**Kick-off: overhead irrigation boom for leased greenhouse bays**

Our customer leases greenhouse bays to growers by the season. Watering by hand costs its tenants hours and gives uneven crops. It wants a boom that travels along the bay on overhead rails and sprays the beds below. Tenants change often, get no training and leave carts in the way. We plan 120 booms a year.

**The bay**
- It is 9.6 m wide and 24 m long, with a truss every 4 m; the last truss is 920 mm from the end wall.
- Each truss has a bottom chord 50 mm wide and 30 mm high, its underside 5,120 mm above the floor. The chords may not be drilled. Each hanging point may carry 1,000 N.
- The end wall offers water at 4 bar through a G1 thread, and 230 V single phase, 450 W.
- The air is hot and wet, with fertiliser in the spray. Electrical parts need IP55.

**What it must do**
- Water beds of at least 8 x 16 m.
- Give 0.15 to 2.5 mm of water in one pass, at up to 16 m/min. Tenants change the spray rate without tools, and can shut off either half of the width.
- Carry 6 kg of water in its moving pipework.
- Hold the nozzle tips 1.1 m above the floor, and rise by 150 mm for taller crops.
- Leave 2.1 m of headroom under the track and its hose.
- Stop by itself at an obstacle, without pushing harder than 200 N.
- Have its stop button and isolator 0.6 to 1.9 m above the floor.

**Making it**
- Factory cost, track included: 4,000 euros. Selling price: 7,500 euros.
- We are a light metalwork shop. There is no money for moulds or press tools, and our lorry takes lengths up to 6 m.

# The design

**What moves, and what pulls it**

Twenty-six nozzles at 350 mm water 9.1 m. The bar is then 8,882 mm long over its end plugs, which leaves 359 mm to each edge of the bay. I estimate the carriage at 40 kg and the bar with its manifold at 20 kg. With 6 kg of water, that is 66 kg on the carriage.

A motor on the carriage is the obvious layout. It needs a power cable over wet beds, and it must grip wet rails. With 10 kg of motor and two driven wheels, 76 × 9.81 / 2 × 0.2 gives 75 N of traction. I expect about 70 N of drag, which leaves almost no margin. I put the motor at the end wall and pull the boom with 4 mm wire rope. Nothing electrical moves.

**Getting water to a moving bar**

A hose hung in loops needs no second vehicle. But 19 m of travel in eight loops makes each about 1.2 m deep, which breaks the 2.1 m headroom. I lay the hose along the track instead and turn it back round a trolley that runs at half the carriage's speed. The turn has a radius of 385 mm, over nine spools between two sheet plates.

The ropes keep that ratio. The drive rope runs from the carriage round the drive sheave, back to an end pulley, over two trolley sheaves and on to an anchor. A return rope ties carriage and trolley together and ends in a spring. The hose lies slack.

At full flow, 26 × 136 L/h, water runs at 2.0 m/s in the 25 mm bore. Over 21 m that costs 0.021 × 21 / 0.025 × 2 kPa, or 0.35 bar. Of the 4 bar, I expect about 3 at the tips after valve and filter.

**Grip on the rope**

The spring gives 2.85 N/mm. Pressed from 265 to 160 mm it pulls 300 N, and the hose adds at least 50 N in the drive rope. A plain groove with friction of 0.1 and half a turn would hold 350 × (1 − 1/1.37), about 94 N, only a third more than the drag. A 36° wedge groove raises the ratio to e^(0.1π/sin 18°) = 2.76, and the grip to 223 N coming back. Going out, the pull itself tightens the rope, and the groove holds 350 × 1.76, about 600 N. So a torque trip in the inverter, not slip, has to protect a cart. The sheave is C45 with a hardened groove, because a worn seat would lose the wedge.

At 125 mm pitch diameter, 220 N takes 13.8 N·m. A bought 370 W motor on a 30:1 worm box gives about 50 N·m, so grip is the limit. For 16 m/min the motor turns at 1,222 rpm, or 44 Hz from the inverter. The hose's sag can pull up to 120 N. With the torque trip at 150 N, the two strands then load the shaft with 2 × 420 + 150 = 990 N. At the gearbox that gives 990 × 38.5 / 573 = 67 MPa. The square shoulder there raises it about 2.5 times, to 168 MPa; C45 stands roughly 230 in rotating bending.

**Track**

A rod at every truss makes spans of 4 m. Rods every 2 m would need extra beams between the trusses. The rails are 60 x 40 x 2 mm S235 tube. With the carriage at mid-span, the trolley near it, and the weight of rail, hanger and hose, I get about 500 N·m. Over about 5,750 mm³, at a screw hole in the lower wall, that is 87 MPa. S235 yields at 235, and a drilled member stands a swing of about 90 for two million passes. The carriage alone bends a free span by 11 mm; the rail runs on over its supports and bends less.

The lorry sets four lengths a side, none over 6 m. Inner splices join them a quarter span from a rod, where the rail is bent less than at mid-span. Rails are sawn, drilled and hot-dip galvanised. Folded stirrups go round the truss chords with a bolt above, so nothing is drilled. An M10 bolt levels each rod by 30 mm up or down. Carrier bars 2 m from the trusses hang on the rail and hold only hose, rope and a cross arch.

**Carriage and bar**

Both vehicles are folded trays hung below the rails from side plates, each on four 50 mm acetal wheels. Rollers against the outer rail faces guide them. If the bar meets a cart, the trip leaves 150 − 70 = 80 N at the bar, 1.25 m below the rope. That is 100 N·m, against 66 × 9.81 × 0.17 = 110 N·m of weight. The tight ropes pull on the carriage at different heights, which adds about 25 N·m on the way back. Two wheels would then lift, so each wheel has a keeper roller under the rail.

The bar is 25 x 1.5 mm stainless tube. As a free cantilever from the posts it would sag 370 mm. A welded lattice would cure that, at more weight and labour. Eight wire stays to two cross arms leave a longest span of 1,845 mm, which sags under 2 mm. The arms spread the stays 280 mm to both sides, which steadies the bar a little along the track.

Slotted aluminium posts let the bar slide from 25 mm below to 175 mm above its normal height. The bought nozzles have turrets that turn by hand between three tips, and check valves against dripping. A blind coupling splits the bar, and each half has its own ball valve.

**Made without moulds**

The cost aim decides much here. Most brackets, trays and plates are cut and folded from pre-galvanised DX51D sheet, which needs no painting or plating. Welding is left to the hangers, rods, cross bar and spray pipe. Every fold in sheet has an inside radius of one sheet thickness. Wheels, hose rollers and spools are turned from acetal bar. All 55 ball bearings outside the gearmotor are the same sealed 6001, and one end bracket serves all eight corners. Gearmotor, valves, nozzles, fittings and switchgear are bought.

**Stopping**

At full speed, 93 kg of boom, trolley and water hold at most 3.3 J. At 220 N of grip that takes 15 mm to stop. The overtravel switches open about 65 mm before the far stop and 26 mm before the near one. At the near end that leaves 11 mm, or 0.04 s at full speed, for contactor and brake to act. If they are slower, the rubber buffers take the rest; both times and the blow on buffers and stops have still to be worked out. Stop button and switches share one chain, which cuts the motor, sets its brake and shuts the water. A sensor on the end pulley counts the rope itself, so a slip or a blocked boom shows as lag. Sensor and switch cables run inside the rails and along the end wall to the box.

**Building and servicing it**

Rods and hangers go up first, then rails, splices, carriers and arches. Carriage and trolley come from the bench and roll on at the open end. Pulley, anchor and switches follow, then the drive head, control box, posts, bar and manifold. The ropes and the stays are tensioned last.

New rope beds in by about 0.1 % of 63 m, or 63 mm. The spring then pulls only 120 N, and the grip falls to about 108 N. The nut must be reset to 160 mm in the first weeks. After each change of height the stays need tensioning again.

**Check against the brief**

- Beds of 8 x 16 m: met, 9.1 m wide with an 18.7 m pass.
- 16 m/min: met by the gearing, at 1,222 of the motor's 1,400 rpm.
- 0.15 to 2.5 mm a pass: 0.13 to 3.2 mm by calculation, between 45 L/h tips at 16 m/min and 136 L/h tips at 2 m/min. To be tested at the real tip pressure.
- Changing rate and shutting off half: met, by hand.
- 6 kg of water: met, carried in every load above.
- Tips at 1.1 m, rising 150 mm: met, 175 mm. The posts' lower ends stay at 1,155 mm.
- Headroom 2.1 m: met. The hose sags to 2,372 mm and the trays pass at 2,321 mm. The hose would have to grow by 6 % between two hooks to reach 2.1 m.
- 1,000 N a hanging point: met by estimate. The worst is the last rod on the drive side: carriage 33 kg, rail 12, hanger and hose 9, drive 22, together about 750 N.
- Obstacle, 200 N: missed from partway out to the tips, where the pipe or the plate over a post bends before the trip acts. Nearer the posts, trip set to 150 N; to be tested. But the trip limits only the steady push. At full speed 66 kg hold 2.35 J, and stay under 200 N only if bar and posts give 2 × 2.35 / 200, or 24 mm. That give and the trip's delay must be worked out before release; if they fall short, the bar needs a soft bumper.
- 450 W: met. With the trip at 150 N the rope takes at most 150 × 0.267 m/s = 40 W. Motor and gearbox lose at most about 180 W, and inverter, brake and 24 V supply take 30, 23 and 42: together 315 W.
- IP55: motor, sensors, limit switches and the control box's outer parts are rated for it. The water valve is bought with coil and plug to IP65, because an unrated coil could let the spray in. The whole is to be tested.
- Stop button and isolator: met, at 1,320 and 1,555 mm.
- Water through a G1 thread: met, the inlet valve has G1 ports.
- 4,000 euros, and with it the price of 7,500: not costed. All parts and labour must be priced for 120 a year before release. Folded galvanised sheet, one bearing size and stock tube serve it.

The weak spot is a snag at the tip. The bar has no breakaway joint, and the stays help little sideways. About 210 × 614 / 4,075 = 32 N at the tip starts to bend the pipe, well before the trip. A snag partway out can also bend the plate over a post. Either way the boom can drive on where it should stop. Before release, each half of the bar needs a breakaway joint that gives before pipe and plate do and makes the boom stop, tested with a cart at the tip and partway out. Its place, the force at which it gives and the way it stops the boom have still to be worked out. It will add cost and weight. The pipe bends at the post, in its inner length, which is welded to the coupling, so both inner lengths are then changed as one piece.

design.py (build123d, millimetres) builds the pieces and their assembly, and ends with product, the parts list, where each made piece names the folder of its shop programs. Its other words: bodies: what moves as one, the first standing still; joins: how the copies of a body hold; joints: a tree, each at 0 in the pose drawn; stops: copies that meet at the end of a range; couples: gears, screws, belts and cables; followers: pushed along until they touch; springs: their two ends; cables: drawn only; order: each copy with the way it comes from, and how far; show: about six seconds of the product at work; stands: false if it is held, hung or bolted down; mounted: what a wall, door or bench holds; yearly: how many are made in a year; spec: the ratings, loads, sizes and flows of such a product; drives: what moves each axis; tools: tool points with their payload; unit: two parts of one bought reducer or screw. Part 1 of 4:

FILE: design.py
"""Twin-rail greenhouse irrigation boom, drawn by a wire rope, with a half-speed hose trolley.

x runs along the spray bar, y along the rails toward the drive, z up; the posts stand over the origin,
which lies level with the nozzle tips, 1.1 m above the greenhouse floor.
"""

from collections import defaultdict
from math import cos, pi, radians, sin, sqrt, tan

from build123d import *


# ---------------------------------------------------------------- sizes
THIN, SHEET, PLATE = 2, 3, 5  # every fold has an inside radius of one thickness
CLEAR = {3: 3.4, 4: 4.5, 6: 6.6, 8: 9, 10: 11}
PITCH = {3: 0.5, 4: 0.7, 6: 1, 8: 1.25, 10: 1.5}
TAP_DRILL = {4: 3.3, 6: 5, 8: 6.8, 10: 8.5}
HEX = {6: (10, 4), 8: (13, 5.3), 10: (16, 6.4)}  # ISO 4017 head: across flats, height
WASHER_T, MOUTH = 1.6, 0.3  # a tapped hole is countersunk by MOUTH
G14, G34, G1 = (13.16, 1.337), (26.44, 1.814), (33.25, 2.309)  # ISO 228 pipe threads: diameter, pitch
SLEEVE, SLEEVE_HOLE = {6: (8, 0.8), 8: (12, 1.5)}, {6: 9, 8: 13}  # diameter, wall: a bolt through a tube clamps a sleeve, with room for the zinc
FLANGE_D, FLANGE_T = 14.2, 1.1  # of M6 flange bolts and nuts

# Track
RAIL_X, RAIL_TOP = 525, 1450
RAIL_W, RAIL_H, RAIL_T = 40, 60, 2
RAIL_LOW, RAIL_Z = RAIL_TOP - RAIL_H, RAIL_TOP - RAIL_H / 2
RAIL_IN, RAIL_OUT = RAIL_X - RAIL_W / 2, RAIL_X + RAIL_W / 2
RAIL_START, FRONT_RAIL_L, RAIL_L, BACK_RAIL_L = -3220, 5200, 6000, 5600  # joints lie a quarter span from a rod
RAIL_JOINTS = [RAIL_START + FRONT_RAIL_L + k * RAIL_L for k in range(3)]
RAIL_END = RAIL_JOINTS[-1] + BACK_RAIL_L
SPLICE_W, SPLICE_H, SPLICE_T, SPLICE_L, SPLICE_SCREW = 35, 55, 2, 300, 140  # the screws stand at its tips, where the joint cannot pry them
PILOT, SCREW_CLEAR = 4.4, 6  # for 5.5 tapping screws
STATIONS = [-3020 + k * 2000 for k in range(12)]
TRUSSES, CARRIERS = STATIONS[1::2], STATIONS[::2]  # every second station hangs from a truss; the others only carry hose and rope
HANGER_X, HANGER_W, HANGER_T, HANGER_LOW, HANGER_TOP, CARRIER_TOP = 472.5, 25, 2, 1292, 1564, 1466
ROD_D, ROD_T, ROD_LOW, ROD_BOLTS = 20, 2, 1508, (1526, 1548)
TRUSS_Z, CHORD_W, CHORD_H = 4020, 50, 30  # the building's bottom chord
STIRRUP_W, STIRRUP_DROP, STIRRUP_H = 35, 15, 62
STIRRUP_Z, STIRRUP_BOLT = TRUSS_Z - STIRRUP_DROP, STIRRUP_DROP + CHORD_H + 4
LEVEL_BOLT, LEVEL_GAP = 100, 44  # an M10 bolt levels each rod by 30 up or down
ROD_END_L, ROD_END_COLLAR, ROD_END_D = 20, 6, ROD_D - 2 * ROD_T - 0.4
ROD_TOP = STIRRUP_Z - LEVEL_GAP - ROD_END_COLLAR
ROD_VENT = ROD_TOP - 20  # a cross hole under the rod end vents the tube in the zinc bath
WALL_Y, TIE_W, TIE_H, TIE_HOLE = 19900, 30, 55, 37  # the end wall
ARCH_W, ARCH_T, ARCH_R, ARCH_Z, ARCH_LOW, ARCH_BOLTS = 20, 2, 60, 1528, 1410, (1425, 1450)
SHELF_W, SHELF_H, SHELF_REACH, SHELF_SCREW = 70, 45, 47, 20
HOOK_Z, HOOK_D, HOOK_L, HOOK_TIP, HOOK_R, HOOK_ANGLE = 1308, 8, 120, 24, 16, 45
SUPPORT_L, SUPPORT_D, SUPPORT_FLANGE, SUPPORT_RIM = 116, 18, 46, 6
IDLER_L, IDLER_D, IDLER_FLANGE, IDLER_RIM = 20, 18, 34, 4
PIN_D, CLIP_GROOVE, CLIP_T, CLIP_W, PIN_END, ROLLER_PLAY, ROLLER_BORE, BEAD_D = 8, 6, 0.7, 0.8, 3, 1, 8.2, 15
PIN_IN = HANGER_W / 2 + SUPPORT_L + 2 * ROLLER_PLAY  # hanger's middle to each clip
PIN_OUT = HANGER_W / 2 + IDLER_L + 2 * ROLLER_PLAY

# Carriage and hose trolley
TRAY_TOP, TRAY_W, TRAY_DEPTH, TRAY_CORNER = 1266, 1244, 45, 38
CARRIAGE_L, TROLLEY_L, TROLLEY_Y = 420, 280, -470
SIDE_X, SIDE_H, SIDE_FLANGE, SIDE_FOOT = 582, 232, 30, 54
FOOT_BOLT_X, KEEPER_BOLT, KEEPER_W, KEEPER_FOOT = 541, 14, 52, 30
WHEEL_D, WHEEL_W, WHEEL_INSET = 50, 36, 40
WHEEL_Z = RAIL_TOP + WHEEL_D / 2
BEARING_D, BEARING_OD, BEARING_W, BEARING_RING = 12, 28, 8, 17.1  # 6001-2RS
SEAT_D, LIP_D, JOURNAL_D, SHOULDER_D, END_FLOAT = 27.9, 22, 11.99, 16, 0.1
CIRCLIP_D, CIRCLIP_T, CIRCLIP_W = 29.4, 1.2, 1.3  # DIN 472 for a 28 bore: groove, ring, groove's width
AXLE_D, AXLE_COLLAR = 30, SIDE_X - RAIL_X - WHEEL_W / 2 - 1
AXLE_SHOULDER = SIDE_X - RAIL_X - BEARING_W
AXLE_L = AXLE_SHOULDER + 2 * BEARING_W + END_FLOAT
AXLE_TAPS = ((10, 20), (8, 17))  # thread, depth: at the side plate, at the wheel
BUSH_L, BUSH_BORE = 22.5, 8.4
BUSH_COLLAR = BUSH_L - BEARING_W - END_FLOAT
ROLLER_GAP, ROLLER_SET = 1, 3  # guide and keeper rollers stand off the rail, and are set in slots
KEEPER_X, KEEPER_Z = RAIL_OUT - 1 + BUSH_COLLAR, RAIL_LOW - ROLLER_GAP - BEARING_OD / 2
END_IN, END_OUT, END_LOW, END_H, END_DEPTH = RAIL_IN, SIDE_X + SIDE_FLANGE, RAIL_TOP + 5, 44, 40
END_BOLT_X, END_BOLTS = 600, (1472, 1488)
GUIDE_X = RAIL_OUT + BEARING_OD / 2 + ROLLER_GAP
BUFFER_X, BUFFER_Z, BUFFER_W, BUFFER_H, BUFFER_T, BUFFER_R = 552, 1489, 64, 16, 10, 1.5
BUFFER_RECESS_D, BUFFER_WEB, BUFFER_SINK = 9, 4, 0.4  # the screw's head sinks into the rubber
NOSE = END_DEPTH + BUFFER_T
TRAVEL = (-2 * (-TROLLEY_Y - (CARRIAGE_L + TROLLEY_L) / 2 - 2 * NOSE), 18950)
NEAR_STOP_Y = TROLLEY_Y - TROLLEY_L / 2 - NOSE + TRAVEL[0] / 2
FINGER_TOP, NEAR_STOP_L, NEAR_STOP_SCREWS = BUFFER_Z + BUFFER_H / 2 - RAIL_Z, 115, (-30, -100)
CAM_X, CAM_W, CAM_L, CAM_TOP, CAM_FOOT, CAM_BOLT = 471, 42, 330, 1285, 28, 181  # switches and home sensors see the carriage by this cam

# Hose turn
HOSE_D, HOSE_BORE, HOSE_X, HOSE_SAG = 33, 25, 385, 40
TURN_Y, LOWER_PLATE_TOP, SPINDLE_L = -360, 1360, 2 * BUSH_L
HOSE_Z, UPPER_PLATE_TOP = LOWER_PLATE_TOP + SPINDLE_L / 2, LOWER_PLATE_TOP + SPINDLE_L + THIN
TURN_R, TURN_HALF, TURN_BACK, TURN_EAR = 425, 440, 45, 265
TURN_WINDOWS = ((125, 350, -125), (150, 115, -100), (130, 140, -290))  # diameter, x, y
SPOOL_CIRCLE, SPOOL_D, SPOOL_ROOT, SPOOL_L, SPOOL_COVE = 345, 70, 47, 42, 19
SPOOL_ANGLES = (5, 33, 50, 78, 90, 102, 130, 147, 175)  # on the webs between the windows: the hose turns 22.5 degrees at most on one
SPOOLS = [(SPOOL_CIRCLE * cos(radians(a)), -SPOOL_CIRCLE * sin(radians(a))) for a in SPOOL_ANGLES]
GUARD_ROLLER_D, GUARD_ROLLER_L, GUARD_ROLLERS = 28, 44, [(s * 416, 25) for s in (1, -1)]
SPINDLE_D, SPINDLE_TAP, GUARD_ROLLER_BORE = 13.85, 19, 14
STAND_X, STAND_Y, STAND_L, STAND_FLANGE, STAND_BOLT_IN, STAND_BOLT = 220, -455, 230, 28, 17, 85
STAND_H = LOWER_PLATE_TOP - THIN - TRAY_TOP
STAND_BOLTS = [(s * (STAND_X - STAND_BOLT_IN), STAND_Y + k * STAND_BOLT) for s in (1, -1) for k in (1, -1)]

# Ropes: the drive rope pulls the carriage out and the trolley back; the return rope, above the hose, ties the two together
ROPE_D, SHEAVE_T, SHEAVE_RIM, GROOVE_ANGLE = 4, 16, 5, 20
SHEAVE_PITCH, PULLEY_PITCH, PULLEY_TILT, PULLEY_Y = 70, 106, 45, -740
EARS = [(s * HOSE_X, -220) for s in (1, -1)]
REAR_SHEAVES = [SPOOLS[-1], SPOOLS[0]]  # on the bolts of the outer spools
STUD_X = REAR_SHEAVES[0][0] - SHEAVE_PITCH / 2
ROPE_GUARD_W, ROPE_GUARD_H, ROPE_GUARD_GAP = 26, 28, 1.5  # fingers stand off each rim by less than half the rope
SHEAVE_RISE = THIN + BUSH_COLLAR + BEARING_W / 2
ROPE_X, ROPE_Z = HOSE_X + SHEAVE_PITCH / 2, UPPER_PLATE_TOP + SHEAVE_RISE
PULLEY_STEP = PULLEY_PITCH / 2 * sin(radians(PULLEY_TILT))
PULLEY_X, PULLEY_Z = -ROPE_X - PULLEY_STEP, ROPE_Z - PULLEY_STEP
RETURN_X, RETURN_Z = -495, 1348
RAIL_BOLT_Z = RAIL_H / 2 + 3
PULLEY_TAB, PULLEY_PLATE_L, PULLEY_PLATE_H, PULLEY_U_BOLTS = 50, 137, 46, (-68, -100)
PULSE_DISC_D, PULSE_R, PULSE_D, PULSES, PULSE_SCREW_R, PULSE_TAP = 96, 40, 6, 24, 22, 10
ANCHOR_Y, ANCHOR_L, ANCHOR_REACH, ANCHOR_TOP, ANCHOR_DROP, ANCHOR_TAB, ANCHOR_U_BOLTS = -1440, 140, 115, 57, 45, 60, (50, 110)
SPRING_WIRE, SPRING_D, SPRING_COILS, SPRING_FREE, SPRING_L = 4, 36, 24, 265, 160  # 2.85 N/mm, set to 300 N
SPRING_GUIDE_D, SPRING_GUIDE_L, SPRING_GUIDE_BORE, SPRING_SEAT_D, SPRING_SEAT_T = 26, 66, 8.5, 38, 5
TAKE_UP_Y, TAKE_UP_W, TAKE_UP_FOOT, TAKE_UP_BOLTS, TAKE_UP_L, TAKE_UP = 19380, 56, 130, (35, 112), 400, 200
FORK_L, FORK_W, FORK_PIN, FORK_SET = 90, 16, 20, 60
STUD_THREAD, STUD_SLEEVE, STUD_SET = 45, 50, 22
THIMBLE_R, THIMBLE_INSIDE, THIMBLE_T, THIMBLE_ANGLE, ROPE_CLIPS = 12, 8.5, 6, 17, (60, 90, 120)
HOLDER_X, HOLDER_Y, HOLDER_W, HOLDER_H, HOLDER_FOOT, HOLDER_HEEL = -250, -116.5, 100, 124, 45, 15
HOLDER_BOLT_XS, HOLDER_BOLT_Y, HOLDER_EYE_D = (0, 35), -28, 18
HOLDER_U_BOLT, HOLDER_EYE = 107, 131  # along the hose, from the elbow
ELBOW_Y, ELBOW_Z, ELBOW_DIP, PORT, BULKHEAD_HOLE = HOLDER_Y + HOSE_D / 2, 1373, 7, 34, 27
LUG_X, LUG_Y, LUG_L, LUG_FOOT, LUG_REACH, LUG_TAB = -330, ELBOW_Y - PORT - PLATE, 100, 55, 82, 70
LUG_TOP, LUG_BOLT_X, LUG_BOLT_YS, LUG_PIN = RETURN_Z - THIMBLE_T / 2, 35, (25, 85), (-42, 82)
HOSE_SLOT, SPARE_SLOT = (-15, -64, 260, 76), (-25, 150, 110, 20)  # x, y, length, width; the hose bows along its slot as the bar rises
TRIM_T, TRIM_W = 1.5, 7

# Drop frame
POST_X, POST_W, POST_LOW, POST_R, POST_TAP = 345, 40, 55, 4, 20
POST_TOP = TRAY_TOP - SHEET
DOUBLER_X, DOUBLER_W, DOUBLER_L, DOUBLER_BOLT, DOUBLER_TOP = 315, 90, 400, 182, TRAY_TOP + PLATE
SLOT_W, SLOT_LIP, SLOT_INSIDE, SLOT_DEPTH, SLOT_FLOOR, POST_VOID = 8.2, 4, 20, 12, 8, 5  # 40 series, slot 8
U_BOLT_LEG = POST_W / 2 + 4
BRACKET_W, BRACKET_H, BRACKET_FOOT, BRACKET_U_BOLT, BRACKET_BOLT = 80, 108, 60, 88, (38, 25)
ARM_Z, ARM_L, ARM_W, ARM_H, ARM_T, ARM_EYE, ARM_PLATE_L = 1112, 600, 25, 40, 2, 280, 72
PIPE_D, PIPE_T, SPIGOT_HOLE, BAR_HALF = 25, 1.5, 7, 4420
CLAMP_W, CLAMP_H, CLAMP_REACH, CLAMP_U_BOLT = 76, 56, 58, 34
NOZZLE_PITCH, NOZZLE_COUNT, TURRET_DROP, TURRET_AHEAD, TIP_REACH = 350, 26, 40, 37, 61
BAR_Y, BAR_Z, BAR_LIFT = -51, TURRET_DROP + TIP_REACH, (-25, 175)
NOZZLES = [(k - (NOZZLE_COUNT - 1) / 2) * NOZZLE_PITCH for k in range(NOZZLE_COUNT)]
TURRET_TURN = {0: 120, 14: 120, 17: -120, 18: -120, 20: 120}
INLET_X, TEE_RUN, TEE_STOP = 730, 42, 16
COUPLING_D, COUPLING_L, COUPLING_WEB, SOCKET_D = 35, 84, 12, 25.1
END_BUSH_D, END_BUSH_L, END_BUSH_SOCKET = 30, 26, 12
SOCKET_GAP = 1  # a pipe that is welded stands off the floor of its socket
INNER_PIPE = (COUPLING_WEB / 2 + SOCKET_GAP, INLET_X - TEE_STOP)
OUTER_PIPE = (INLET_X + TEE_STOP, BAR_HALF)
STAY_CLIPS, STAY_T, STAY_W, STAY_GAP, STAY_LEG, STAY_BOLT = (2190, 3850), 1.5, 30, 6, 38, 27
STAY_D, TURNBUCKLE_L, EYE_R, JAW_W, JAW_GAP, STAY_GRIP = 2.5, 170, 7.5, 10.8, 4.8, 130
EYE_RISE, PIN_REACH = 13.2, 3.5  # from an eye bolt's seat to its middle, and on to the jaw's pin
MANIFOLD_Z, CROSS_RISE, CROSS_W, CROSS_H, CROSS_T, CROSS_L = 445, 3, 50, 30, 2, 640
GUSSET_H, GUSSET_REACH, GUSSET_NOSE, GUSSET_SCREW = 110, 65, 40, 38
GRIP_X, GRIP_W, GRIP_H, GRIP_LEG = 182, 25, 66, 23
THREAD_L, NIPPLE_HEX, VALVE_L, TAIL_HEX, TAIL_L = 13, 22, 84, 8, 50
VALVE_X = PORT + NIPPLE_HEX + VALVE_L / 2
RISER_L, FILTER_L, SOCKET_L, GAUGE_X, GAUGE_PORT, SNUBBER_L = 143, 116, 46, 70, 24, 26
GAUGE_TEE_Z = MANIFOLD_Z + 2 * PORT + RISER_L
FILTER_Z = GAUGE_TEE_Z + PORT + FILTER_L / 2
DROP_Z = FILTER_Z + FILTER_L / 2 + SOCKET_L
BRANCH_START, BRANCH_BEND, BRANCH_END = VALVE_X + VALVE_L / 2 + TAIL_HEX + 1, 230, BAR_Z + PORT + TAIL_HEX + 1

# Drive head, sensors and controls: the gearmotor lies across the far end of the left rail, and the control box hangs on the end wall
DRIVE_Y, DRIVE_L, DRIVE_DEPTH = 19410, 340, 34
DRIVE_BOLTS = (19260, 19320, 19540)
DRIVE_PITCH, DRIVE_RATIO, DRIVE_OD, DRIVE_RIM, DRIVE_HUB, DRIVE_H = 125, 30, 136, 18, 40, 31
WEDGE_ANGLE, WEDGE_ROOT = 18, 1.5
GEAR_X, GEAR_Y = RETURN_X + DRIVE_PITCH / 2, 19450
GEAR_H, GEAR_OFFSET, GEAR_SPIGOT, GEAR_PCD, HOLLOW_L, HOLLOW_D = 71, 40, 60, 75, 78, 18  # size 040 worm gearbox
GEAR_BOLTS = [(a * GEAR_PCD / sqrt(8), b * GEAR_PCD / sqrt(8)) for a in (1, -1) for b in (1, -1)]
MOTOR_WINDOW = (56, 363, 124)  # from, to, width
MOTOR_BOX, MOTOR_BOX_W = (-76, 0, 150), 76
SHAFT_LOW, SHAFT_SEAT, SHAFT_COLLAR_D, SHAFT_TAP, SHAFT_FIT = RETURN_Z - DRIVE_RIM / 2, 20, 25, 17, 0.02
SHAFT_COLLAR = RAIL_LOW - (HOLLOW_L - GEAR_H) / 2 - SHAFT_LOW
KEY_W, KEY_DEPTH, KEY_TOP, KEYS = 6, 3.5, 2.8, ((15.5, 22, SHAFT_SEAT), (79, 45, HOLLOW_D))  # DIN 6885: place, length, shaft
END_WASHER_D = 28
GUARD_Z, GUARD_W, GUARD_L, GUARD_WALL, GUARD_BOLT, GUARD_BOLT_Z = 1323, 144, 212, 31, 50, 1368
STOP_Y, STOP_W, STOP_H, STOP_FOOT = TRAVEL[1] + CARRIAGE_L / 2 + NOSE, 100, 52, 132
SENSOR_HOLE, BARREL_THREAD, BARREL_L, PULSE_GAP, HOME_GAP = 12.5, 42, 55, 1.5, 4
SWITCH_W, SWITCH_T, SWITCH_HOLES, SWITCH_TAIL = 31, 30, 20, 70  # EN 50047
LEVER_PIVOT, LEVER_L, LEVER_PLANE, LEVER_ROLLER = 20, 27, 40, 18  # EN 50047, type A
SWITCH_SCREWS, SWITCH_SET, SWITCH_EDGE = (35, 80), 8, 20  # the brackets slide on their screws
SWITCH_Z = CAM_TOP + 1 + LEVER_L + LEVER_PIVOT  # the rollers ride up on the cam, and clear the trolley
NEAR_Y, FAR_Y = -(CAM_L + LEVER_ROLLER) / 2 - 1, TRAVEL[1] + CAM_L / 2 - 70
HOME_LEAD, HOME_X, HOME_TAB, HOME_TAB_Z, HOME_ARM = 200, 478, 40, CAM_TOP + 24, 35  # each home sensor stands HOME_LEAD before its switch
GROMMET_HOLE, DUCT_X, DUCT_TOP_Y = 12, 12, -930  # the rails are the cable ducts; the pulse sensor's cable enters from above
DUCT_HOLES = {"near": (NEAR_Y - 130, 3), "near home": (NEAR_Y + HOME_LEAD, -9), "far": (FAR_Y + 130, -3), "far home": (FAR_Y - HOME_LEAD, -15)}  # y, z
POWER_D, SIGNAL_D, BOND_D, LEAD_D, PLUG_PITCH = 8, 5, 4, 2.6, 3.81
INLET_VALVE_X, INLET_VALVE_Y, INLET_VALVE_RISE, INLET_VALVE_L, INLET_VALVE_SCREW = 340, 19540, 26, 90, 18  # its port overhangs the plate
VALVE_H, COIL_PLUG, COIL_PLUG_W = 34, (-30, 0, 22), 28
BOX_X, BOX_Z, BOX_W, BOX_L, BOX_H, BOX_T, BOX_BOSS, LID_H = -1550, 320, 300, 400, 130, 4, 10, 20  # in the box, y is up and z leaves the wall
BOX_BOSSES, BOX_FEET = ([(a * x, b * y) for a in (1, -1) for b in (1, -1)] for x, y in ((118, 93), (110, 212)))
BOX_FOOT_T, BOSS_TAP, BOX_EARTH, LID_EARTH, PLATE_EARTH = 6, 8.5, (140, 23, 50), (112, 60, 6), (60, 19530)
LID_SCREWS = [(a * (BOX_W / 2 - 12), b * (BOX_L / 2 - 12)) for a in (1, -1) for b in (1, -1)]
KEYPAD_W, KEYPAD_L, KEYPAD_T, KEYPAD_PLUG, KEYPAD_PLUG_D, KEYPAD_PLUG_L = 170, 300, 14, (54, -19), 16, 14
KEYPAD_SCREWS = [(a * (KEYPAD_W / 2 - 12), b * (KEYPAD_L / 2 - 12)) for a in (1, -1) for b in (1, -1)]
SIDE_Z, VENT_W, VENT_FRAME, VENT_T, FAN_L = 66, 80, 100, 10, 32
FAN, EXHAUST = ((0, -1), -76), ((1, 0), 135)  # wall's normal, place along the wall: the air rises through the inverter's fins
STOP_BUTTON, RESET_KEY, ISOLATOR = ((-1, 0), -100), ((-1, 0), -146), ((-1, 0), 135)
CHASSIS_W, CHASSIS_L, CLINCH_HOLE, STANDOFF_HOLE, STANDOFF_L = 260, 210, 5.4, 4.2, 10
INVERTER_X, INVERTER_SCREW, INVERTER_TERMINAL, INVERTER_STEP = -76, 71, 54, 58
DIN_Y, DIN_FROM, DIN_TO = 50, -32, 108
BUTTON_HOLE, BUTTON_L, EARTH_STUD = 22.3, 44, (119, -20)
CHASSIS_NUTS = [(INVERTER_X, INVERTER_SCREW), (INVERTER_X, -INVERTER_SCREW), (DIN_FROM + 15, DIN_Y), (DIN_TO - 15, DIN_Y), EARTH_STUD]
MODULES = {"Power supply": (-12, 35), "Contactor": (31, 45), "Breaker": (66, 18), "Terminals": (91, 26)}  # place, width
MODULE_L, MODULE_STEP, MODULE_H, TERMINAL_Y = 84, 42, 62, 32
BOARD_X, BOARD_Y, BOARD_W, BOARD_L, BOARD_T, PLUG_H = 38, -52, 120, 80, 1.6, 9
BOARD_HOLES = [(a * 55, b * 35) for a in (1, -1) for b in (1, -1)]
BOARD_PLUGS = {  # reference: x, y, poles
    "J8": (-38, -33, 4), "J7": (-19, -33, 3), "J12": (-2, -33, 3), "J4": (13, -33, 2), "J3": (26, -33, 2), "J6": (39, -33, 2),
    "J9": (-38, 33, 5), "J1": (-19, 33, 2), "J5": (-2, 33, 4), "J10": (19, 33, 4), "J2": (50, 18, 2), "J14": (50, 6, 2), "J13": (50, -6, 2)}
GLAND_Z, WALL_RUN_Z, CABLE_STEP = 108, 1150, 10
FIELD_PLUGS = {"pulse": "J8", "far home": "J7", "near home": "J12", "far": "J4", "near": "J3", "valve": "J6"}
GLANDS = {  # name: thread, wall's normal, place along the wall, distance from the back
    "mains": (16, (0, 1), MODULES["Terminals"][0], GLAND_Z), "motor": (16, (1, 0), -130, 88), "earth": (12, (1, 0), 60, GLAND_Z),
    **{name: (12, (0, -1), 24 * k - 8, GLAND_Z) for k, name in enumerate(FIELD_PLUGS)}}

X, Y, Z = Vector(1, 0, 0), Vector(0, 1, 0), Vector(0, 0, 1)
ON_FLOOR = (Align.CENTER, Align.CENTER, Align.MIN)
ON_TOP = (Align.CENTER, Align.CENTER, Align.MAX)


# ---------------------------------------------------------------- sketches and features that many pieces share
def outline(corners):
    """A polygon; a third number rounds that corner."""
    with BuildSketch() as sketch:
        Polygon(*[c[:2] for c in corners], align=None)
        for a, b, radius in (c for c in corners if len(c) == 3):
            fillet(sketch.vertices().sort_by_distance((a, b, 0))[0], radius)
    return sketch.sketch


def folded(line, t):
    """Section of a folded sheet: one face follows the line, and the metal lies to its left."""
    points = [Vector(*p) for p in line]
    ways = [(b - a).normalized() for a, b in zip(points, points[1:])]
    face, back = [], []
    for k, p in enumerate(points):
        before, after = ways[max(k - 1, 0)], ways[min(k, len(ways) - 1)]
        q = p + Z.cross(before + after) * (t / (1 + before.dot(after)))
        turn = before.cross(after).Z
        radii = [(2 * t,), (t,)] if turn > 1e-6 else [(t,), (2 * t,)] if turn < -1e-6 else [(), ()]
        face.append((p.X, p.Y, *radii[0]))
        back.append((q.X, q.Y, *radii[1]))
    return outline(face + back[::-1])


def box_tube(w, h, wall):
    with BuildSketch() as sketch:
        RectangleRounded(w, h, 2 * wall)
        RectangleRounded(w - 2 * wall, h - 2 * wall, wall, mode=Mode.SUBTRACT)
    return sketch.sketch


def oblong(w, h, r):
    with BuildSketch() as sketch:
        RectangleRounded(w, h, r)
    return sketch.sketch


def ring(outer, inner):
    with BuildSketch() as sketch:
        Circle(outer / 2)
        Circle(inner / 2, mode=Mode.SUBTRACT)
    return sketch.sketch


def circles(d, points):
    with BuildSketch() as sketch:
        with Locations(*points):
            Circle(d / 2)
    return sketch.sketch


def hexagon(flats):
    with BuildSketch() as sketch:
        RegularPolygon(flats / 2, 6, major_radius=False)
    return sketch.sketch


def pull(sketch, axis, start, end, mode=Mode.ADD):
    """Extrudes a sketch along x, y or z; it is drawn in (y, z), (x, z) or (x, y)."""
    plane, way = {"x": (Plane.YZ, X), "y": (Plane.XZ, Y), "z": (Plane.XY, Z)}[axis]
    extrude(Pos(way * start) * (plane * sketch), amount=end - start, dir=way, mode=mode)


def holes(d, points, axis, start, end):
    pull(circles(d, points), axis, start, end, Mode.SUBTRACT)


def slots(d, reach, points, axis, start, end, rotation=0):
    """Holes drawn out by `reach` to both sides, for setting."""
    with BuildSketch() as sketch:
        with Locations(*points):
            SlotCenterToCenter(2 * reach, d, rotation=rotation)
    pull(sketch.sketch, axis, start, end, Mode.SUBTRACT)


def turn(corners, at=Location(), mode=Mode.ADD):
    """Revolves a half section (radius, z) about z, or about the z of a place."""
    revolve(at * (Plane.XZ * outline(corners)), Axis(at.position, Plane(at).z_dir), mode=mode)


def steps(*rows, bore=0):
    """Half section of a stepped round: rows of diameter, from, to."""
    return [(bore / 2, rows[0][1]), *[(d / 2, z) for d, a, b in rows for z in (a, b)], (bore / 2, rows[-1][2])]


def tapped(d, depth):
    """Half section of a blind tapped hole under z = 0, with its drill's run-out and point."""
    core, floor = TAP_DRILL[d] / 2, -depth - 3 * PITCH[d]
    return [(0, 0), (d / 2 + MOUTH, 0), (d / 2, -MOUTH), (d / 2, -depth), (core, -depth), (core, floor), (0, floor - core * tan(radians(31)))]


def facing(origin, z_dir, x_dir=None):
    return Location(Plane(origin=origin, z_dir=z_dir, x_dir=x_dir))


def pairs(a, b):
    return [(s * a, b) for s in (1, -1)]


def polar(radius, count):
    return [(radius * cos(2 * pi * k / count), radius * sin(2 * pi * k / count)) for k in range(count)]


def solid_of(corners):
    with BuildPart() as piece:
        turn(corners)
    return piece.part


# ---------------------------------------------------------------- track
def rail_pilots(start, length):
    return [y + k * SHELF_SCREW - start for y in STATIONS if start < y < start + length for k in (-1, 1)]


def rail_splice_holes(start, length):
    return [y - start for joint in RAIL_JOINTS for y in (joint - SPLICE_SCREW, joint + SPLICE_SCREW) if start < y < start + length]


def rail_length(start, length):
    with BuildPart() as rail:
        pull(box_tube(RAIL_W, RAIL_H, RAIL_T), "y", 0, length)
        holes(PILOT, [(0, y) for y in rail_pilots(start, length)], "z", -RAIL_H, 0)
        holes(SCREW_CLEAR, [(0, y) for y in rail_splice_holes(start, length)], "z", -RAIL_H, 0)
    return rail.part


def make_rail():
    return rail_length(RAIL_JOINTS[0], RAIL_L)


def rail_side_holes(start, length):
    """Diameter, y and z of the holes for switch brackets, near stop and grommets."""
    screws = [NEAR_Y - y for y in SWITCH_SCREWS] + [FAR_Y + y for y in SWITCH_SCREWS] + [NEAR_STOP_Y + y for y in NEAR_STOP_SCREWS]
    rows = [(PILOT, y, 0) for y in screws] + [(GROMMET_HOLE, y, z) for y, z in DUCT_HOLES.values()]
    return [(d, y - start, z) for d, y, z in rows if start < y < start + length]


def make_front_rail():
    with BuildPart() as rail:
        add(rail_length(RAIL_START, FRONT_RAIL_L))
        for d, y, z in rail_side_holes(RAIL_START, FRONT_RAIL_L):
            holes(d, [(y, z)], "x", -RAIL_W, 0)
        holes(GROMMET_HOLE, [(0, DUCT_TOP_Y - RAIL_START)], "z", 0, RAIL_H)
    return rail.part


def make_back_rail():
    with BuildPart() as rail:
        add(rail_length(RAIL_JOINTS[-1], BACK_RAIL_L))
        holes(SLEEVE_HOLE[8], [(0, y - RAIL_JOINTS[-1]) for y in DRIVE_BOLTS], "z", -RAIL_H, RAIL_H)
        for d, y, z in rail_side_holes(RAIL_JOINTS[-1], BACK_RAIL_L):
            holes(d, [(y, z)], "x", -RAIL_W, 0)
    return rail.part


def make_splice():
    with BuildPart() as splice:
        pull(box_tube(SPLICE_W, SPLICE_H, SPLICE_T), "y", -SPLICE_L / 2, SPLICE_L / 2)
        holes(PILOT, [(0, -SPLICE_SCREW), (0, SPLICE_SCREW)], "z", -SPLICE_H, 0)
    return splice.part


def make_hanger_rod():
    with BuildPart() as rod:
        pull(ring(ROD_D, ROD_D - 2 * ROD_T), "z", 0, ROD_TOP - ROD_LOW)
        holes(SLEEVE_HOLE[6], [(0, z - ROD_LOW) for z in (*ROD_BOLTS, ROD_VENT)], "y", -ROD_D, ROD_D)
    return rod.part


ROD_END_OUTSIDE = [(ROD_END_D / 2 - 1, ROD_END_COLLAR - ROD_END_L), (ROD_END_D / 2, ROD_END_COLLAR - ROD_END_L + 1), (ROD_END_D / 2, 0), (ROD_D / 2, 0), (ROD_D / 2, ROD_END_COLLAR)]


def make_rod_end():
    """Welded into the rod, and tapped M10 for the levelling bolt."""
    return solid_of([(5, ROD_END_COLLAR - ROD_END_L), *ROD_END_OUTSIDE, (5 + MOUTH, ROD_END_COLLAR), (5, ROD_END_COLLAR - MOUTH)])


def make_truss_stirrup():
    """Its legs lie on both sides of the chord; a bolt above the chord carries it and draws them tight."""
    half = CHORD_W / 2 + SHEET
    with BuildPart() as stirrup:
        pull(folded([(-half, STIRRUP_H), (-half, 0), (half, 0), (half, STIRRUP_H)], SHEET), "x", -STIRRUP_W / 2, STIRRUP_W / 2)
        holes(CLEAR[8], [(0, STIRRUP_BOLT)], "y", -half, half)
        holes(CLEAR[10], [(0, 0)], "z", 0, SHEET)
    return stirrup.part


def make_wall_tie():
    reach = WALL_Y - DRIVE_BOLTS[2]
    with BuildPart() as tie:
        pull(folded([(-TIE_W / 2, 0), (reach, 0), (reach, TIE_H)], PLATE), "x", -TIE_W / 2, TIE_W / 2)
        holes(CLEAR[8], [(0, 0)], "z", 0, PLATE)
        holes(CLEAR[8], [(0, TIE_HOLE)], "y", reach - PLATE, reach)
    return tie.part


def station_bar(top, bolts):
    with BuildPart() as bar:
        pull(box_tube(HANGER_W, HANGER_W, HANGER_T), "z", 0, top - HANGER_LOW)
        holes(SLEEVE_HOLE[6], [(0, z - HANGER_LOW) for z in bolts], "y", -HANGER_W, HANGER_W)
        holes(ROLLER_BORE, [(0, HOOK_Z - HANGER_LOW)], "x", -HANGER_W, HANGER_W)
    return bar.part


def make_hanger_bar():
    return station_bar(HANGER_TOP, ROD_BOLTS + ARCH_BOLTS)


def make_carrier_bar():
    return station_bar(CARRIER_TOP, ARCH_BOLTS)


def make_shelf():
    with BuildPart() as shelf:
        pull(folded([(0, SHELF_H), (0, -PLATE), (SHELF_REACH, -PLATE)], PLATE), "y", -SHELF_W / 2, SHELF_W / 2)
        holes(SCREW_CLEAR, [(RAIL_X - HANGER_X - HANGER_W / 2, s * SHELF_SCREW) for s in (1, -1)], "z", -PLATE, 0)
    return shelf.part


def make_arch():
    with BuildPart() as arch:
        with BuildLine(Plane.XZ) as path:
            FilletPolyline((-HANGER_X, 0), (-HANGER_X, ARCH_Z - ARCH_LOW), (HANGER_X, ARCH_Z - ARCH_LOW), (HANGER_X, 0), radius=ARCH_R)
        sweep(Pos(-HANGER_X, 0) * box_tube(ARCH_W, ARCH_W, ARCH_T), path.wire())
        holes(SLEEVE_HOLE[6], [p for z in ARCH_BOLTS for p in pairs(HANGER_X, z - ARCH_LOW)], "y", -ARCH_W, ARCH_W)
    return arch.part


def sleeve(bolt, length):
    d, wall = SLEEVE[bolt]
    return solid_of(steps((d, -length, 0), bore=d - 2 * wall))


def make_short_sleeve():
    return sleeve(6, HANGER_W)


def make_long_sleeve():
    return sleeve(6, HANGER_W + ARCH_W)


def make_rail_sleeve():
    return sleeve(8, RAIL_H)


def make_hose_hook():
    with BuildPart() as hook:
        with BuildLine(Plane.XZ) as path:
            straight = Line((0, 0), (HOOK_L, 0))
            bend = JernArc(straight @ 1, straight % 1, HOOK_R, HOOK_ANGLE)
            Line(bend @ 1, bend @ 1 + (bend % 1) * HOOK_TIP)
        sweep(Plane.YZ * circles(HOOK_D, [(0, 0)]), path.wire())
    return hook.part


def make_roller_pin():
    with BuildPart() as pin:
        low, top = -PIN_OUT - CLIP_W - PIN_END, PIN_IN + CLIP_W + PIN_END
        turn(steps((PIN_D, low, -PIN_OUT - CLIP_W), (CLIP_GROOVE, -PIN_OUT - CLIP_W, -PIN_OUT), (PIN_D, -PIN_OUT, PIN_IN),
                   (CLIP_GROOVE, PIN_IN, PIN_IN + CLIP_W), (PIN_D, PIN_IN + CLIP_W, top)))
        ends = pin.edges().filter_by(GeomType.CIRCLE).group_by(Axis.Z)
        chamfer(ends[0] + ends[-1], 0.5)
    return pin.part


def flanged_roller(d, length, flange, rim):
    """Outside of a roller, from its plain end to the flange that keeps hose or rope on."""
    return [(d / 2 - 0.5, 0), (d / 2, 0.5), (d / 2, length - rim - 2), (flange / 2, length - rim), (flange / 2, length)]


BEAD_RELIEF = [(ROLLER_BORE / 2, (BEAD_D - ROLLER_BORE) / 2), (BEAD_D / 2, 0)]  # clears the pin's weld


def make_support_roller():
    return solid_of([*BEAD_RELIEF, *flanged_roller(SUPPORT_D, SUPPORT_L, SUPPORT_FLANGE, SUPPORT_RIM), (ROLLER_BORE / 2, SUPPORT_L)])


def make_rope_roller():
    return solid_of([*BEAD_RELIEF, *flanged_roller(IDLER_D, IDLER_L, IDLER_FLANGE, IDLER_RIM), (ROLLER_BORE / 2, IDLER_L)])


PULLEY_SEAT = (PULLEY_X + RAIL_IN - SHEAVE_RISE * sin(radians(PULLEY_TILT)), PULLEY_Z - RAIL_Z + SHEAVE_RISE * cos(radians(PULLEY_TILT)))


def make_pulley_bracket():
    """Two U-bolts clamp its plate to the rail. The pulley's tab has a relief beside it, and a finger over the rail stops the trolley."""
    slope = Vector(cos(radians(PULLEY_TILT)), 0, sin(radians(PULLEY_TILT)))
    seat = Vector(PULLEY_SEAT[0], 0, PULLEY_SEAT[1])
    apex, tip = seat.Z - seat.X * tan(radians(PULLEY_TILT)), seat + slope * 16
    fold, half, h = apex + 2 * PLATE / tan(radians(PULLEY_TILT / 2)), PULLEY_TAB / 2, PULLEY_PLATE_H
    near, relief, face, sill = half - PULLEY_PLATE_L, -half - 2 * PLATE, NEAR_STOP_Y - PULLEY_Y, END_LOW - RAIL_Z
    root = face - 4 * PLATE
    with BuildPart() as bracket:
        pull(folded([(0, 0), (0, apex), (tip.X, tip.Z)], PLATE), "y", -half, half)
        pull(outline([(half, fold + PLATE), (root, sill), (root, FINGER_TOP), (half, FINGER_TOP), (-half, h), (near, h, 5), (near, -h, 5),
                      (relief, -h, 3), (relief, fold + PLATE, 3)]), "x", 0, PLATE)
        pull(folded([(PLATE, root), (PLATE, face), (-RAIL_W, face)], PLATE), "z", sill, FINGER_TOP)
        holes(CLEAR[6], [(y, s * RAIL_BOLT_Z) for y in PULLEY_U_BOLTS for s in (1, -1)], "x", 0, PLATE)
        with Locations(facing(seat, Y.cross(slope))):
            Cylinder(CLEAR[8] / 2, 3 * PLATE, mode=Mode.SUBTRACT)
    return bracket.part


def make_near_stop():
    """Screwed to the right rail's inner face, with a finger over the rail for the trolley's buffer."""
    root, low = -4 * PLATE, -16
    with BuildPart() as stop:
        pull(outline([(root, low, 4), (root, FINGER_TOP), (2 * root, FINGER_TOP), (-NEAR_STOP_L, -low), (-NEAR_STOP_L, low, 4)]), "x", -PLATE, 0)
        pull(folded([(RAIL_W, 0), (-PLATE, 0), (-PLATE, root)], PLATE), "z", END_LOW - RAIL_Z, FINGER_TOP)
        holes(SCREW_CLEAR, [(y, 0) for y in NEAR_STOP_SCREWS], "x", -PLATE, 0)
    return stop.part


def make_anchor_bracket():
    eye = (ROPE_X - RAIL_IN, ROPE_Z - RAIL_Z)
    with BuildPart() as bracket:
        pull(folded([(0, -ANCHOR_DROP), (0, ANCHOR_TOP), (-ANCHOR_REACH, ANCHOR_TOP)], PLATE), "y", 2 * PLATE, ANCHOR_L)
        pull(folded([(ANCHOR_L, ANCHOR_TOP), (0, ANCHOR_TOP), (0, eye[1] - 20)], PLATE), "x", -ANCHOR_REACH, ANCHOR_TAB - ANCHOR_REACH)
        holes(CLEAR[6], [(y, s * RAIL_BOLT_Z) for y in ANCHOR_U_BOLTS for s in (1, -1)], "x", -PLATE, 0)
        holes(CLEAR[8], [eye], "y", 0, PLATE)
    return bracket.part


def switch_bracket(way):
    """Carries an overtravel switch and, on an arm, the home sensor; the carriage arrives along `way`, +1 or -1 in y."""
    x, y, tab, z = HOME_X - RAIL_IN, -way * HOME_LEAD, HOME_TAB_Z - RAIL_Z, SWITCH_Z - RAIL_Z
    start, end, low, top = -HOME_LEAD - HOME_TAB / 2, SWITCH_SCREWS[1] + SWITCH_EDGE, z - 12, 12
    corners = [(start, low), (SWITCH_EDGE, low), (end, -top), (end, top, 4), (0, top, 4), (-SWITCH_EDGE, low + HOME_ARM), (start, low + HOME_ARM, 4)]
    with BuildPart() as bracket:
        pull(folded([(x - HOME_TAB / 2, tab), (0, tab), (0, z)], SHEET), "y", y - HOME_TAB / 2, y + HOME_TAB / 2)
        pull(outline([(way * c[0], *c[1:]) for c in corners[::way]]), "x", -SHEET, 0)
        holes(CLEAR[4], pairs(SWITCH_HOLES / 2, z), "x", -SHEET, 0)
        holes(SENSOR_HOLE, [(x, y)], "z", tab, tab + SHEET)
        slots(SCREW_CLEAR, SWITCH_SET, [(way * b, 0) for b in SWITCH_SCREWS], "x", -SHEET, 0)
    return bracket.part


def make_near_bracket():
    return switch_bracket(-1)


def make_far_bracket():
    return switch_bracket(1)


def make_take_up_bracket():
    eye = ROPE_Z - RAIL_LOW
    with BuildPart() as bracket:
        pull(folded([(0, eye + SPRING_SEAT_D / 2 + 2), (0, 0), (TAKE_UP_FOOT, 0)], PLATE), "x", -TAKE_UP_W / 2, TAKE_UP_W / 2)
        holes(CLEAR[8], [(0, y) for y in TAKE_UP_BOLTS], "z", 0, PLATE)
        holes(CLEAR[8], [(0, eye)], "y", 0, PLATE)
    return bracket.part


SPRING_GUIDE_OUTSIDE = [(SPRING_SEAT_D / 2, -SPRING_SEAT_T), (SPRING_SEAT_D / 2, 0), (SPRING_GUIDE_D / 2, 0),
                        (SPRING_GUIDE_D / 2, SPRING_GUIDE_L - 3), (SPRING_GUIDE_D / 2 - 2, SPRING_GUIDE_L)]


def make_spring_guide():
    """One in each end of the spring: they keep it straight, and meet before it is solid."""
    return solid_of([(SPRING_GUIDE_BORE / 2, -SPRING_SEAT_T), *SPRING_GUIDE_OUTSIDE, (SPRING_GUIDE_BORE / 2, SPRING_GUIDE_L)])


def make_tension_spring():
    return solid_of(steps((SPRING_D, 0, SPRING_L), bore=SPRING_D - 2 * SPRING_WIRE))


# ---------------------------------------------------------------- running gear
def foot_bolts(length):
    return [s * (length / 2 - WHEEL_INSET) + k * KEEPER_BOLT for s in (1, -1) for k in (1, -1)]


def tray(length, t):
    """An upside-down channel; the corners of its flanges are cut off."""
    half, low = TRAY_W / 2, -TRAY_DEPTH
    with BuildPart() as channel:
        pull(folded([(length / 2, low), (length / 2, 0), (-length / 2, 0), (-length / 2, low)], t), "x", -half, half)
        for s in (1, -1):
            pull(outline([(s * half, low), (s * half, low + TRAY_CORNER), (s * (half - TRAY_CORNER), low)]), "y", -length, length, Mode.SUBTRACT)
        holes(CLEAR[8], [p for y in foot_bolts(length) for p in pairs(FOOT_BOLT_X, y)], "z", -t, 0)
    return channel.part


POST_BOLTS = [p for s in (1, -1) for p in pairs(POST_X - POST_W / 2 - BRACKET_BOLT[0], s * BRACKET_BOLT[1])]
DOUBLER_BOLTS = [p for s in (1, -1) for p in pairs(DOUBLER_X, s * DOUBLER_BOLT)]
LUG_BOLTS = [(LUG_X + LUG_BOLT_X, LUG_Y + y) for y in LUG_BOLT_YS]
HOLDER_BOLTS = [(HOLDER_X + x, HOLDER_Y + HOLDER_BOLT_Y) for x in HOLDER_BOLT_XS]
TRAY_BOLTS = pairs(POST_X, 0) + POST_BOLTS + DOUBLER_BOLTS + LUG_BOLTS
CAM_BOLTS = [(CAM_X, CAM_BOLT), (CAM_X, -CAM_BOLT)]


def make_carriage_tray():
    with BuildPart() as piece:
        add(tray(CARRIAGE_L, SHEET))
        holes(CLEAR[8], TRAY_BOLTS + HOLDER_BOLTS, "z", -SHEET, 0)
        holes(CLEAR[6], CAM_BOLTS, "z", -SHEET, 0)
        with BuildSketch():
            for x, y, length, width in (HOSE_SLOT, SPARE_SLOT):
                with Locations((x, y)):
                    SlotOverall(length, width)
        extrude(amount=-SHEET, mode=Mode.SUBTRACT)
    return piece.part


def make_switch_cam():
    half, rise = CAM_L / 2 - THIN, CAM_TOP - TRAY_TOP - THIN
    end = CAM_L / 2 + CAM_FOOT
    with BuildPart() as cam:
        pull(folded([(-end, 0), (-half, 0), (-half, rise), (half, rise), (half, 0), (end, 0)], THIN), "x", -CAM_W / 2, CAM_W / 2)
        holes(CLEAR[6], [(0, y) for _, y in CAM_BOLTS], "z", 0, THIN)
    return cam.part


def make_doubler():
    """Carries a post's leverage out to the tray's flanges. Both are pierced for the lug."""
    with BuildPart() as doubler:
        with BuildSketch():
            RectangleRounded(DOUBLER_W, DOUBLER_L, 5)
        extrude(amount=PLATE)
        holes(CLEAR[8], [(x + DOUBLER_X, y) for x, y in TRAY_BOLTS if x < 0], "z", 0, PLATE)
    return doubler.part


def make_trolley_tray():
    with BuildPart() as piece:
        add(tray(TROLLEY_L, THIN))
        holes(CLEAR[6], [(x, y - TROLLEY_Y) for x, y in STAND_BOLTS], "z", -THIN, 0)
    return piece.part


def side_plate(length):
    """A channel with its flanges outward, and a foot folded inward."""
    half = length / 2
    with BuildPart() as side:
        pull(folded([(SIDE_FLANGE, half), (0, half), (0, -half), (SIDE_FLANGE, -half)], SHEET), "z", 2 * SHEET, SIDE_H)
        pull(folded([(-SIDE_FOOT, 0), (SHEET, 0), (SHEET, SIDE_H)], SHEET), "y", 3 * SHEET - half, half - 3 * SHEET)
        holes(CLEAR[8], [(FOOT_BOLT_X - SIDE_X, y) for y in foot_bolts(length)], "z", 0, SHEET)
        holes(CLEAR[10], pairs(half - WHEEL_INSET, WHEEL_Z - TRAY_TOP), "x", 0, SHEET)
        holes(CLEAR[6], [(END_BOLT_X - SIDE_X, z - TRAY_TOP) for z in END_BOLTS], "y", -half, half)
    return side.part


def make_carriage_side():
    return side_plate(CARRIAGE_L)


def make_trolley_side():
    return side_plate(TROLLEY_L)


def make_keeper():
    """Holds a roller under the rail, against the tilt that rope and hose give."""
    z = KEEPER_Z - TRAY_TOP - SHEET
    with BuildPart() as keeper:
        pull(folded([(-KEEPER_FOOT, 0), (SHEET, 0), (SHEET, z + 16)], SHEET), "y", -KEEPER_W / 2, KEEPER_W / 2)
        slots(CLEAR[8], ROLLER_SET, [(0, z)], "x", 0, SHEET, 90)
        holes(CLEAR[8], [(FOOT_BOLT_X - KEEPER_X, s * KEEPER_BOLT) for s in (1, -1)], "z", 0, SHEET)
    return keeper.part


def make_end_bracket():
    """Both legs are pierced alike: one piece serves all corners, and the key reaches through."""
    half = END_DEPTH / 2
    with BuildPart() as bracket:
        pull(folded([(-half, END_H), (-half, 0), (half, 0), (half, END_H)], SHEET), "x", 0, END_OUT - END_IN)
        holes(CLEAR[6], [(END_BOLT_X - END_IN, z - END_LOW) for z in END_BOLTS], "y", -half, half)
        holes(CLEAR[4], [(BUFFER_X - END_IN, BUFFER_Z - END_LOW)], "y", -half, half)
        slots(CLEAR[8], ROLLER_SET, [(GUIDE_X - END_IN, 0)], "z", 0, SHEET)
    return bracket.part


def make_buffer():
    with BuildPart() as buffer:
        with BuildSketch(Plane.YZ):
            RectangleRounded(BUFFER_H, BUFFER_T, BUFFER_R)
        extrude(amount=BUFFER_W / 2, both=True)
        holes(CLEAR[4], [(0, 0)], "z", -BUFFER_T, BUFFER_T)
        r, floor = BUFFER_RECESS_D / 2, BUFFER_WEB - BUFFER_T / 2
        turn([(0, BUFFER_T), (r, BUFFER_T), (r, floor), (0, floor - r * tan(radians(31)))], mode=Mode.SUBTRACT)
    return buffer.part


def bearing_seat(length, bearings):
    """The inside of a wheel, sheave or spool, from its lip at z = length down to the mouth of the seat at z = 0."""
    depth = (length + bearings * BEARING_W) / 2
    return [(LIP_D / 2, length), (LIP_D / 2, depth), (SEAT_D / 2, depth), (SEAT_D / 2, 0.5), (SEAT_D / 2 + 0.5, 0)]


def circlip_groove(length, bearings):
    """Its radius, and the z of its flank at the bearing."""
    return CIRCLIP_D / 2, (length - bearings * BEARING_W) / 2


def housing(outside, length, bearings):
    _, z = circlip_groove(length, bearings)
    turn([*outside, *bearing_seat(length, bearings)])
    turn(steps((CIRCLIP_D, z - CIRCLIP_W, z)), mode=Mode.SUBTRACT)


def make_wheel():
    r = WHEEL_D / 2
    with BuildPart() as wheel:
        housing([(r - 1, 0), (r, 1), (r, WHEEL_W - 1), (r - 1, WHEEL_W)], WHEEL_W, 2)
    return wheel.part

AXLE_OUTSIDE = [(AXLE_D / 2, 0), (AXLE_D / 2, AXLE_COLLAR), (SHOULDER_D / 2, AXLE_COLLAR), (SHOULDER_D / 2, AXLE_SHOULDER),
                (JOURNAL_D / 2, AXLE_SHOULDER), (JOURNAL_D / 2, AXLE_L - 0.3), (JOURNAL_D / 2 - 0.3, AXLE_L)]


def make_axle():
    with BuildPart() as axle:
        turn([(0, 0), *AXLE_OUTSIDE, (0, AXLE_L)])
        turn(tapped(*AXLE_TAPS[0]), Rot(180, 0, 0), Mode.SUBTRACT)
        turn(tapped(*AXLE_TAPS[1]), Pos(0, 0, AXLE_L), Mode.SUBTRACT)
    return axle.part


BUSH_OUTSIDE = [(SHOULDER_D / 2, 0), (SHOULDER_D / 2, BUSH_COLLAR), (JOURNAL_D / 2, BUSH_COLLAR), (JOURNAL_D / 2, BUSH_L - 0.3), (JOURNAL_D / 2 - 0.3, BUSH_L)]


def make_bearing_bush():
    return solid_of([(BUSH_BORE / 2, 0), *BUSH_OUTSIDE, (BUSH_BORE / 2, BUSH_L)])


def rope_sheave(pitch):
    r, mid, a = pitch / 2 + SHEAVE_RIM, SHEAVE_T / 2, radians(GROOVE_ANGLE)
    apex = pitch / 2 - ROPE_D / 2 / sin(a)
    mouth = (r - apex) * tan(a)
    with BuildPart() as sheave:
        housing([(r, 0), (r, mid - mouth), (apex, mid, ROPE_D / 2), (r, mid + mouth), (r, SHEAVE_T)], SHEAVE_T, 1)
    return sheave.part


def make_trolley_sheave():
    return rope_sheave(SHEAVE_PITCH)


PULSE_SCREWS = polar(PULSE_SCREW_R, 3)


def make_end_pulley():
    with BuildPart() as pulley:
        add(rope_sheave(PULLEY_PITCH))
        for x, y in PULSE_SCREWS:
            turn(tapped(4, PULSE_TAP), Pos(x, y, SHEAVE_T), Mode.SUBTRACT)
    return pulley.part


def make_pulse_disc():
    """Turns with the end pulley, so the count follows the rope and not the motor."""
    with BuildPart() as disc:
        pull(ring(PULSE_DISC_D, LIP_D), "z", 0, THIN)
        holes(PULSE_D, polar(PULSE_R, PULSES), "z", 0, THIN)
        holes(CLEAR[4], PULSE_SCREWS, "z", 0, THIN)
    return disc.part


def guard_reach(pitch):
    return pitch / 2 + SHEAVE_RIM + ROPE_GUARD_GAP + THIN


def make_rope_guard():
    """Lies under a trolley sheave's bush, with a finger where the rope runs on and one where it runs off."""
    half, reach = ROPE_GUARD_W / 2, guard_reach(SHEAVE_PITCH)
    with BuildPart() as guard:
        for axis in "xy":
            pull(folded([(-half, 0), (reach, 0), (reach, ROPE_GUARD_H)], THIN), axis, -half, half)
        holes(CLEAR[8], [(0, 0)], "z", 0, THIN)
    return guard.part


def make_pulley_guard():
    """Keeps the rope on the end pulley, and carries the pulse sensor."""
    half, reach = ROPE_GUARD_W / 2, guard_reach(PULLEY_PITCH)
    with BuildPart() as guard:
        pull(folded([(-reach, ROPE_GUARD_H), (-reach, 0), (reach, 0), (reach, ROPE_GUARD_H)], THIN), "x", -half, half)
        holes(CLEAR[8], [(0, 0)], "z", 0, THIN)
        holes(SENSOR_HOLE, [(0, PULSE_R)], "z", 0, THIN)
    return guard.part


# ---------------------------------------------------------------- hose turn and anchors
def make_hose_plate():
    with BuildPart() as plate:
        with BuildSketch():
            Circle(TURN_R)
            add(outline([(-TURN_R, TURN_BACK), (TURN_R, TURN_BACK), (TURN_R, TURN_R), (-TURN_R, TURN_R)]), mode=Mode.SUBTRACT)
            add(outline([(-TURN_HALF, -TURN_EAR, 4), (TURN_HALF, -TURN_EAR, 4), (TURN_HALF, TURN_BACK, 4), (-TURN_HALF, TURN_BACK, 4)]))
        extrude(amount=THIN, dir=-Z)
        for d, x, y in TURN_WINDOWS:
            holes(d, pairs(x, y), "z", -THIN, 0)
        holes(CLEAR[8], SPOOLS + GUARD_ROLLERS + EARS, "z", -THIN, 0)
        holes(CLEAR[6], [(x, y - TURN_Y) for x, y in STAND_BOLTS], "z", -THIN, 0)
    return plate.part


def make_plate_stand():
    """A shallow pan on edge."""
    half, f = STAND_L / 2, STAND_FLANGE
    with BuildPart() as stand:
        pull(folded([(-f, 0), (0, 0), (0, STAND_H), (-f, STAND_H)], THIN), "y", 3 * THIN - half, half - 3 * THIN)
        pull(folded([(-f, -half), (0, -half), (0, half), (-f, half)], THIN), "z", 2 * THIN, STAND_H - 2 * THIN)
        holes(CLEAR[6], [(-STAND_BOLT_IN, s * STAND_BOLT) for s in (1, -1)], "z", 0, STAND_H)
    return stand.part


def make_spindle():
    r = SPINDLE_D / 2
    with BuildPart() as spindle:
        turn([(0, 0), (r - 0.5, 0), (r, 0.5), (r, SPINDLE_L - 0.5), (r - 0.5, SPINDLE_L), (0, SPINDLE_L)])
        holes(TAP_DRILL[8], [(0, 0)], "z", 0, SPINDLE_L)
        for end in (Rot(180, 0, 0), Pos(0, 0, SPINDLE_L)):
            turn(tapped(8, SPINDLE_TAP), end, Mode.SUBTRACT)
    return spindle.part


def make_spool():
    with BuildPart() as spool:
        housing([(SPOOL_D / 2, 0), (SPOOL_D / 2, SPOOL_L)], SPOOL_L, 2)
        with Locations((0, 0, SPOOL_L / 2)):
            Torus(SPOOL_ROOT / 2 + SPOOL_COVE, SPOOL_COVE, mode=Mode.SUBTRACT)
    return spool.part


def make_guard_roller():
    return solid_of(steps((GUARD_ROLLER_D, 0, GUARD_ROLLER_L), bore=GUARD_ROLLER_BORE))


def make_draw_lug():
    """Reaches over the left-hand support rollers; the two ropes pull on it back to back."""
    top, z = LUG_TOP - PLATE - DOUBLER_TOP, ELBOW_Z - DOUBLER_TOP
    with BuildPart() as lug:
        pull(folded([(-LUG_REACH, top), (0, top), (0, 0), (LUG_FOOT, 0)], PLATE), "y", 2 * PLATE, LUG_L)
        pull(folded([(0, ROPE_Z - DOUBLER_TOP + 14), (0, top), (LUG_L, top)], PLATE), "x", -LUG_REACH, LUG_TAB - LUG_REACH)
        holes(CLEAR[8], [(LUG_BOLT_X, y) for y in LUG_BOLT_YS], "z", 0, PLATE)
        holes(CLEAR[8], [LUG_PIN], "z", top, top + PLATE)
        holes(BULKHEAD_HOLE, [(-HOSE_X - LUG_X, z)], "y", 0, PLATE)
        holes(CLEAR[8], [(STUD_X - LUG_X, ROPE_Z - DOUBLER_TOP)], "y", 0, PLATE)
    return lug.part


ELBOW_OUT = Pos(-HOSE_X, ELBOW_Y, ELBOW_Z) * Rot(0, 90 + ELBOW_DIP, 0)  # z runs along the drop hose, and -x is up


def make_hose_holder():
    def beside_hose(along, across=0):
        at = (ELBOW_OUT * Pos(across, 0, along)).position
        return at.X - HOLDER_X, at.Z - TRAY_TOP

    half = HOLDER_W / 2
    with BuildPart() as holder:
        pull(folded([(-HOLDER_FOOT, 0), (0, 0), (0, HOLDER_H)], SHEET), "x", -HOLDER_HEEL, half)
        pull(outline([(-HOLDER_HEEL, 4 * SHEET), (0, HOLDER_H), (-half, HOLDER_H), (-half, HOLDER_H / 2)]), "y", -SHEET, 0)
        holes(CLEAR[8], [(x, HOLDER_BOLT_Y) for x in HOLDER_BOLT_XS], "z", 0, SHEET)
        holes(CLEAR[6], [beside_hose(HOLDER_U_BOLT, s * (HOSE_D / 2 + 3)) for s in (1, -1)], "y", -SHEET, 0)
        holes(HOLDER_EYE_D, [beside_hose(HOLDER_EYE)], "y", -SHEET, 0)
    return holder.part


# ---------------------------------------------------------------- drop frame and bar
def quarters(corners):
    turned = [corners]
    for _ in range(3):
        turned.append([(-c[1], c[0], *c[2:]) for c in turned[-1]])
    return turned


def post_outline():
    h, lip, knee = POST_W / 2, POST_W / 2 - SLOT_LIP, POST_W / 2 - SLOT_DEPTH + (SLOT_INSIDE - SLOT_FLOOR) / 2
    slot = [(h, SLOT_W / 2), (lip, SLOT_W / 2), (lip, SLOT_INSIDE / 2), (knee, SLOT_INSIDE / 2), (h - SLOT_DEPTH, SLOT_FLOOR / 2)]
    return [c for side in quarters([(a, -b) for a, b in slot] + slot[::-1] + [(h, h, POST_R)]) for c in side]


POST_VOIDS = [q[0] for q in quarters([(POST_W / 2 - POST_VOID, POST_W / 2 - POST_VOID)])]
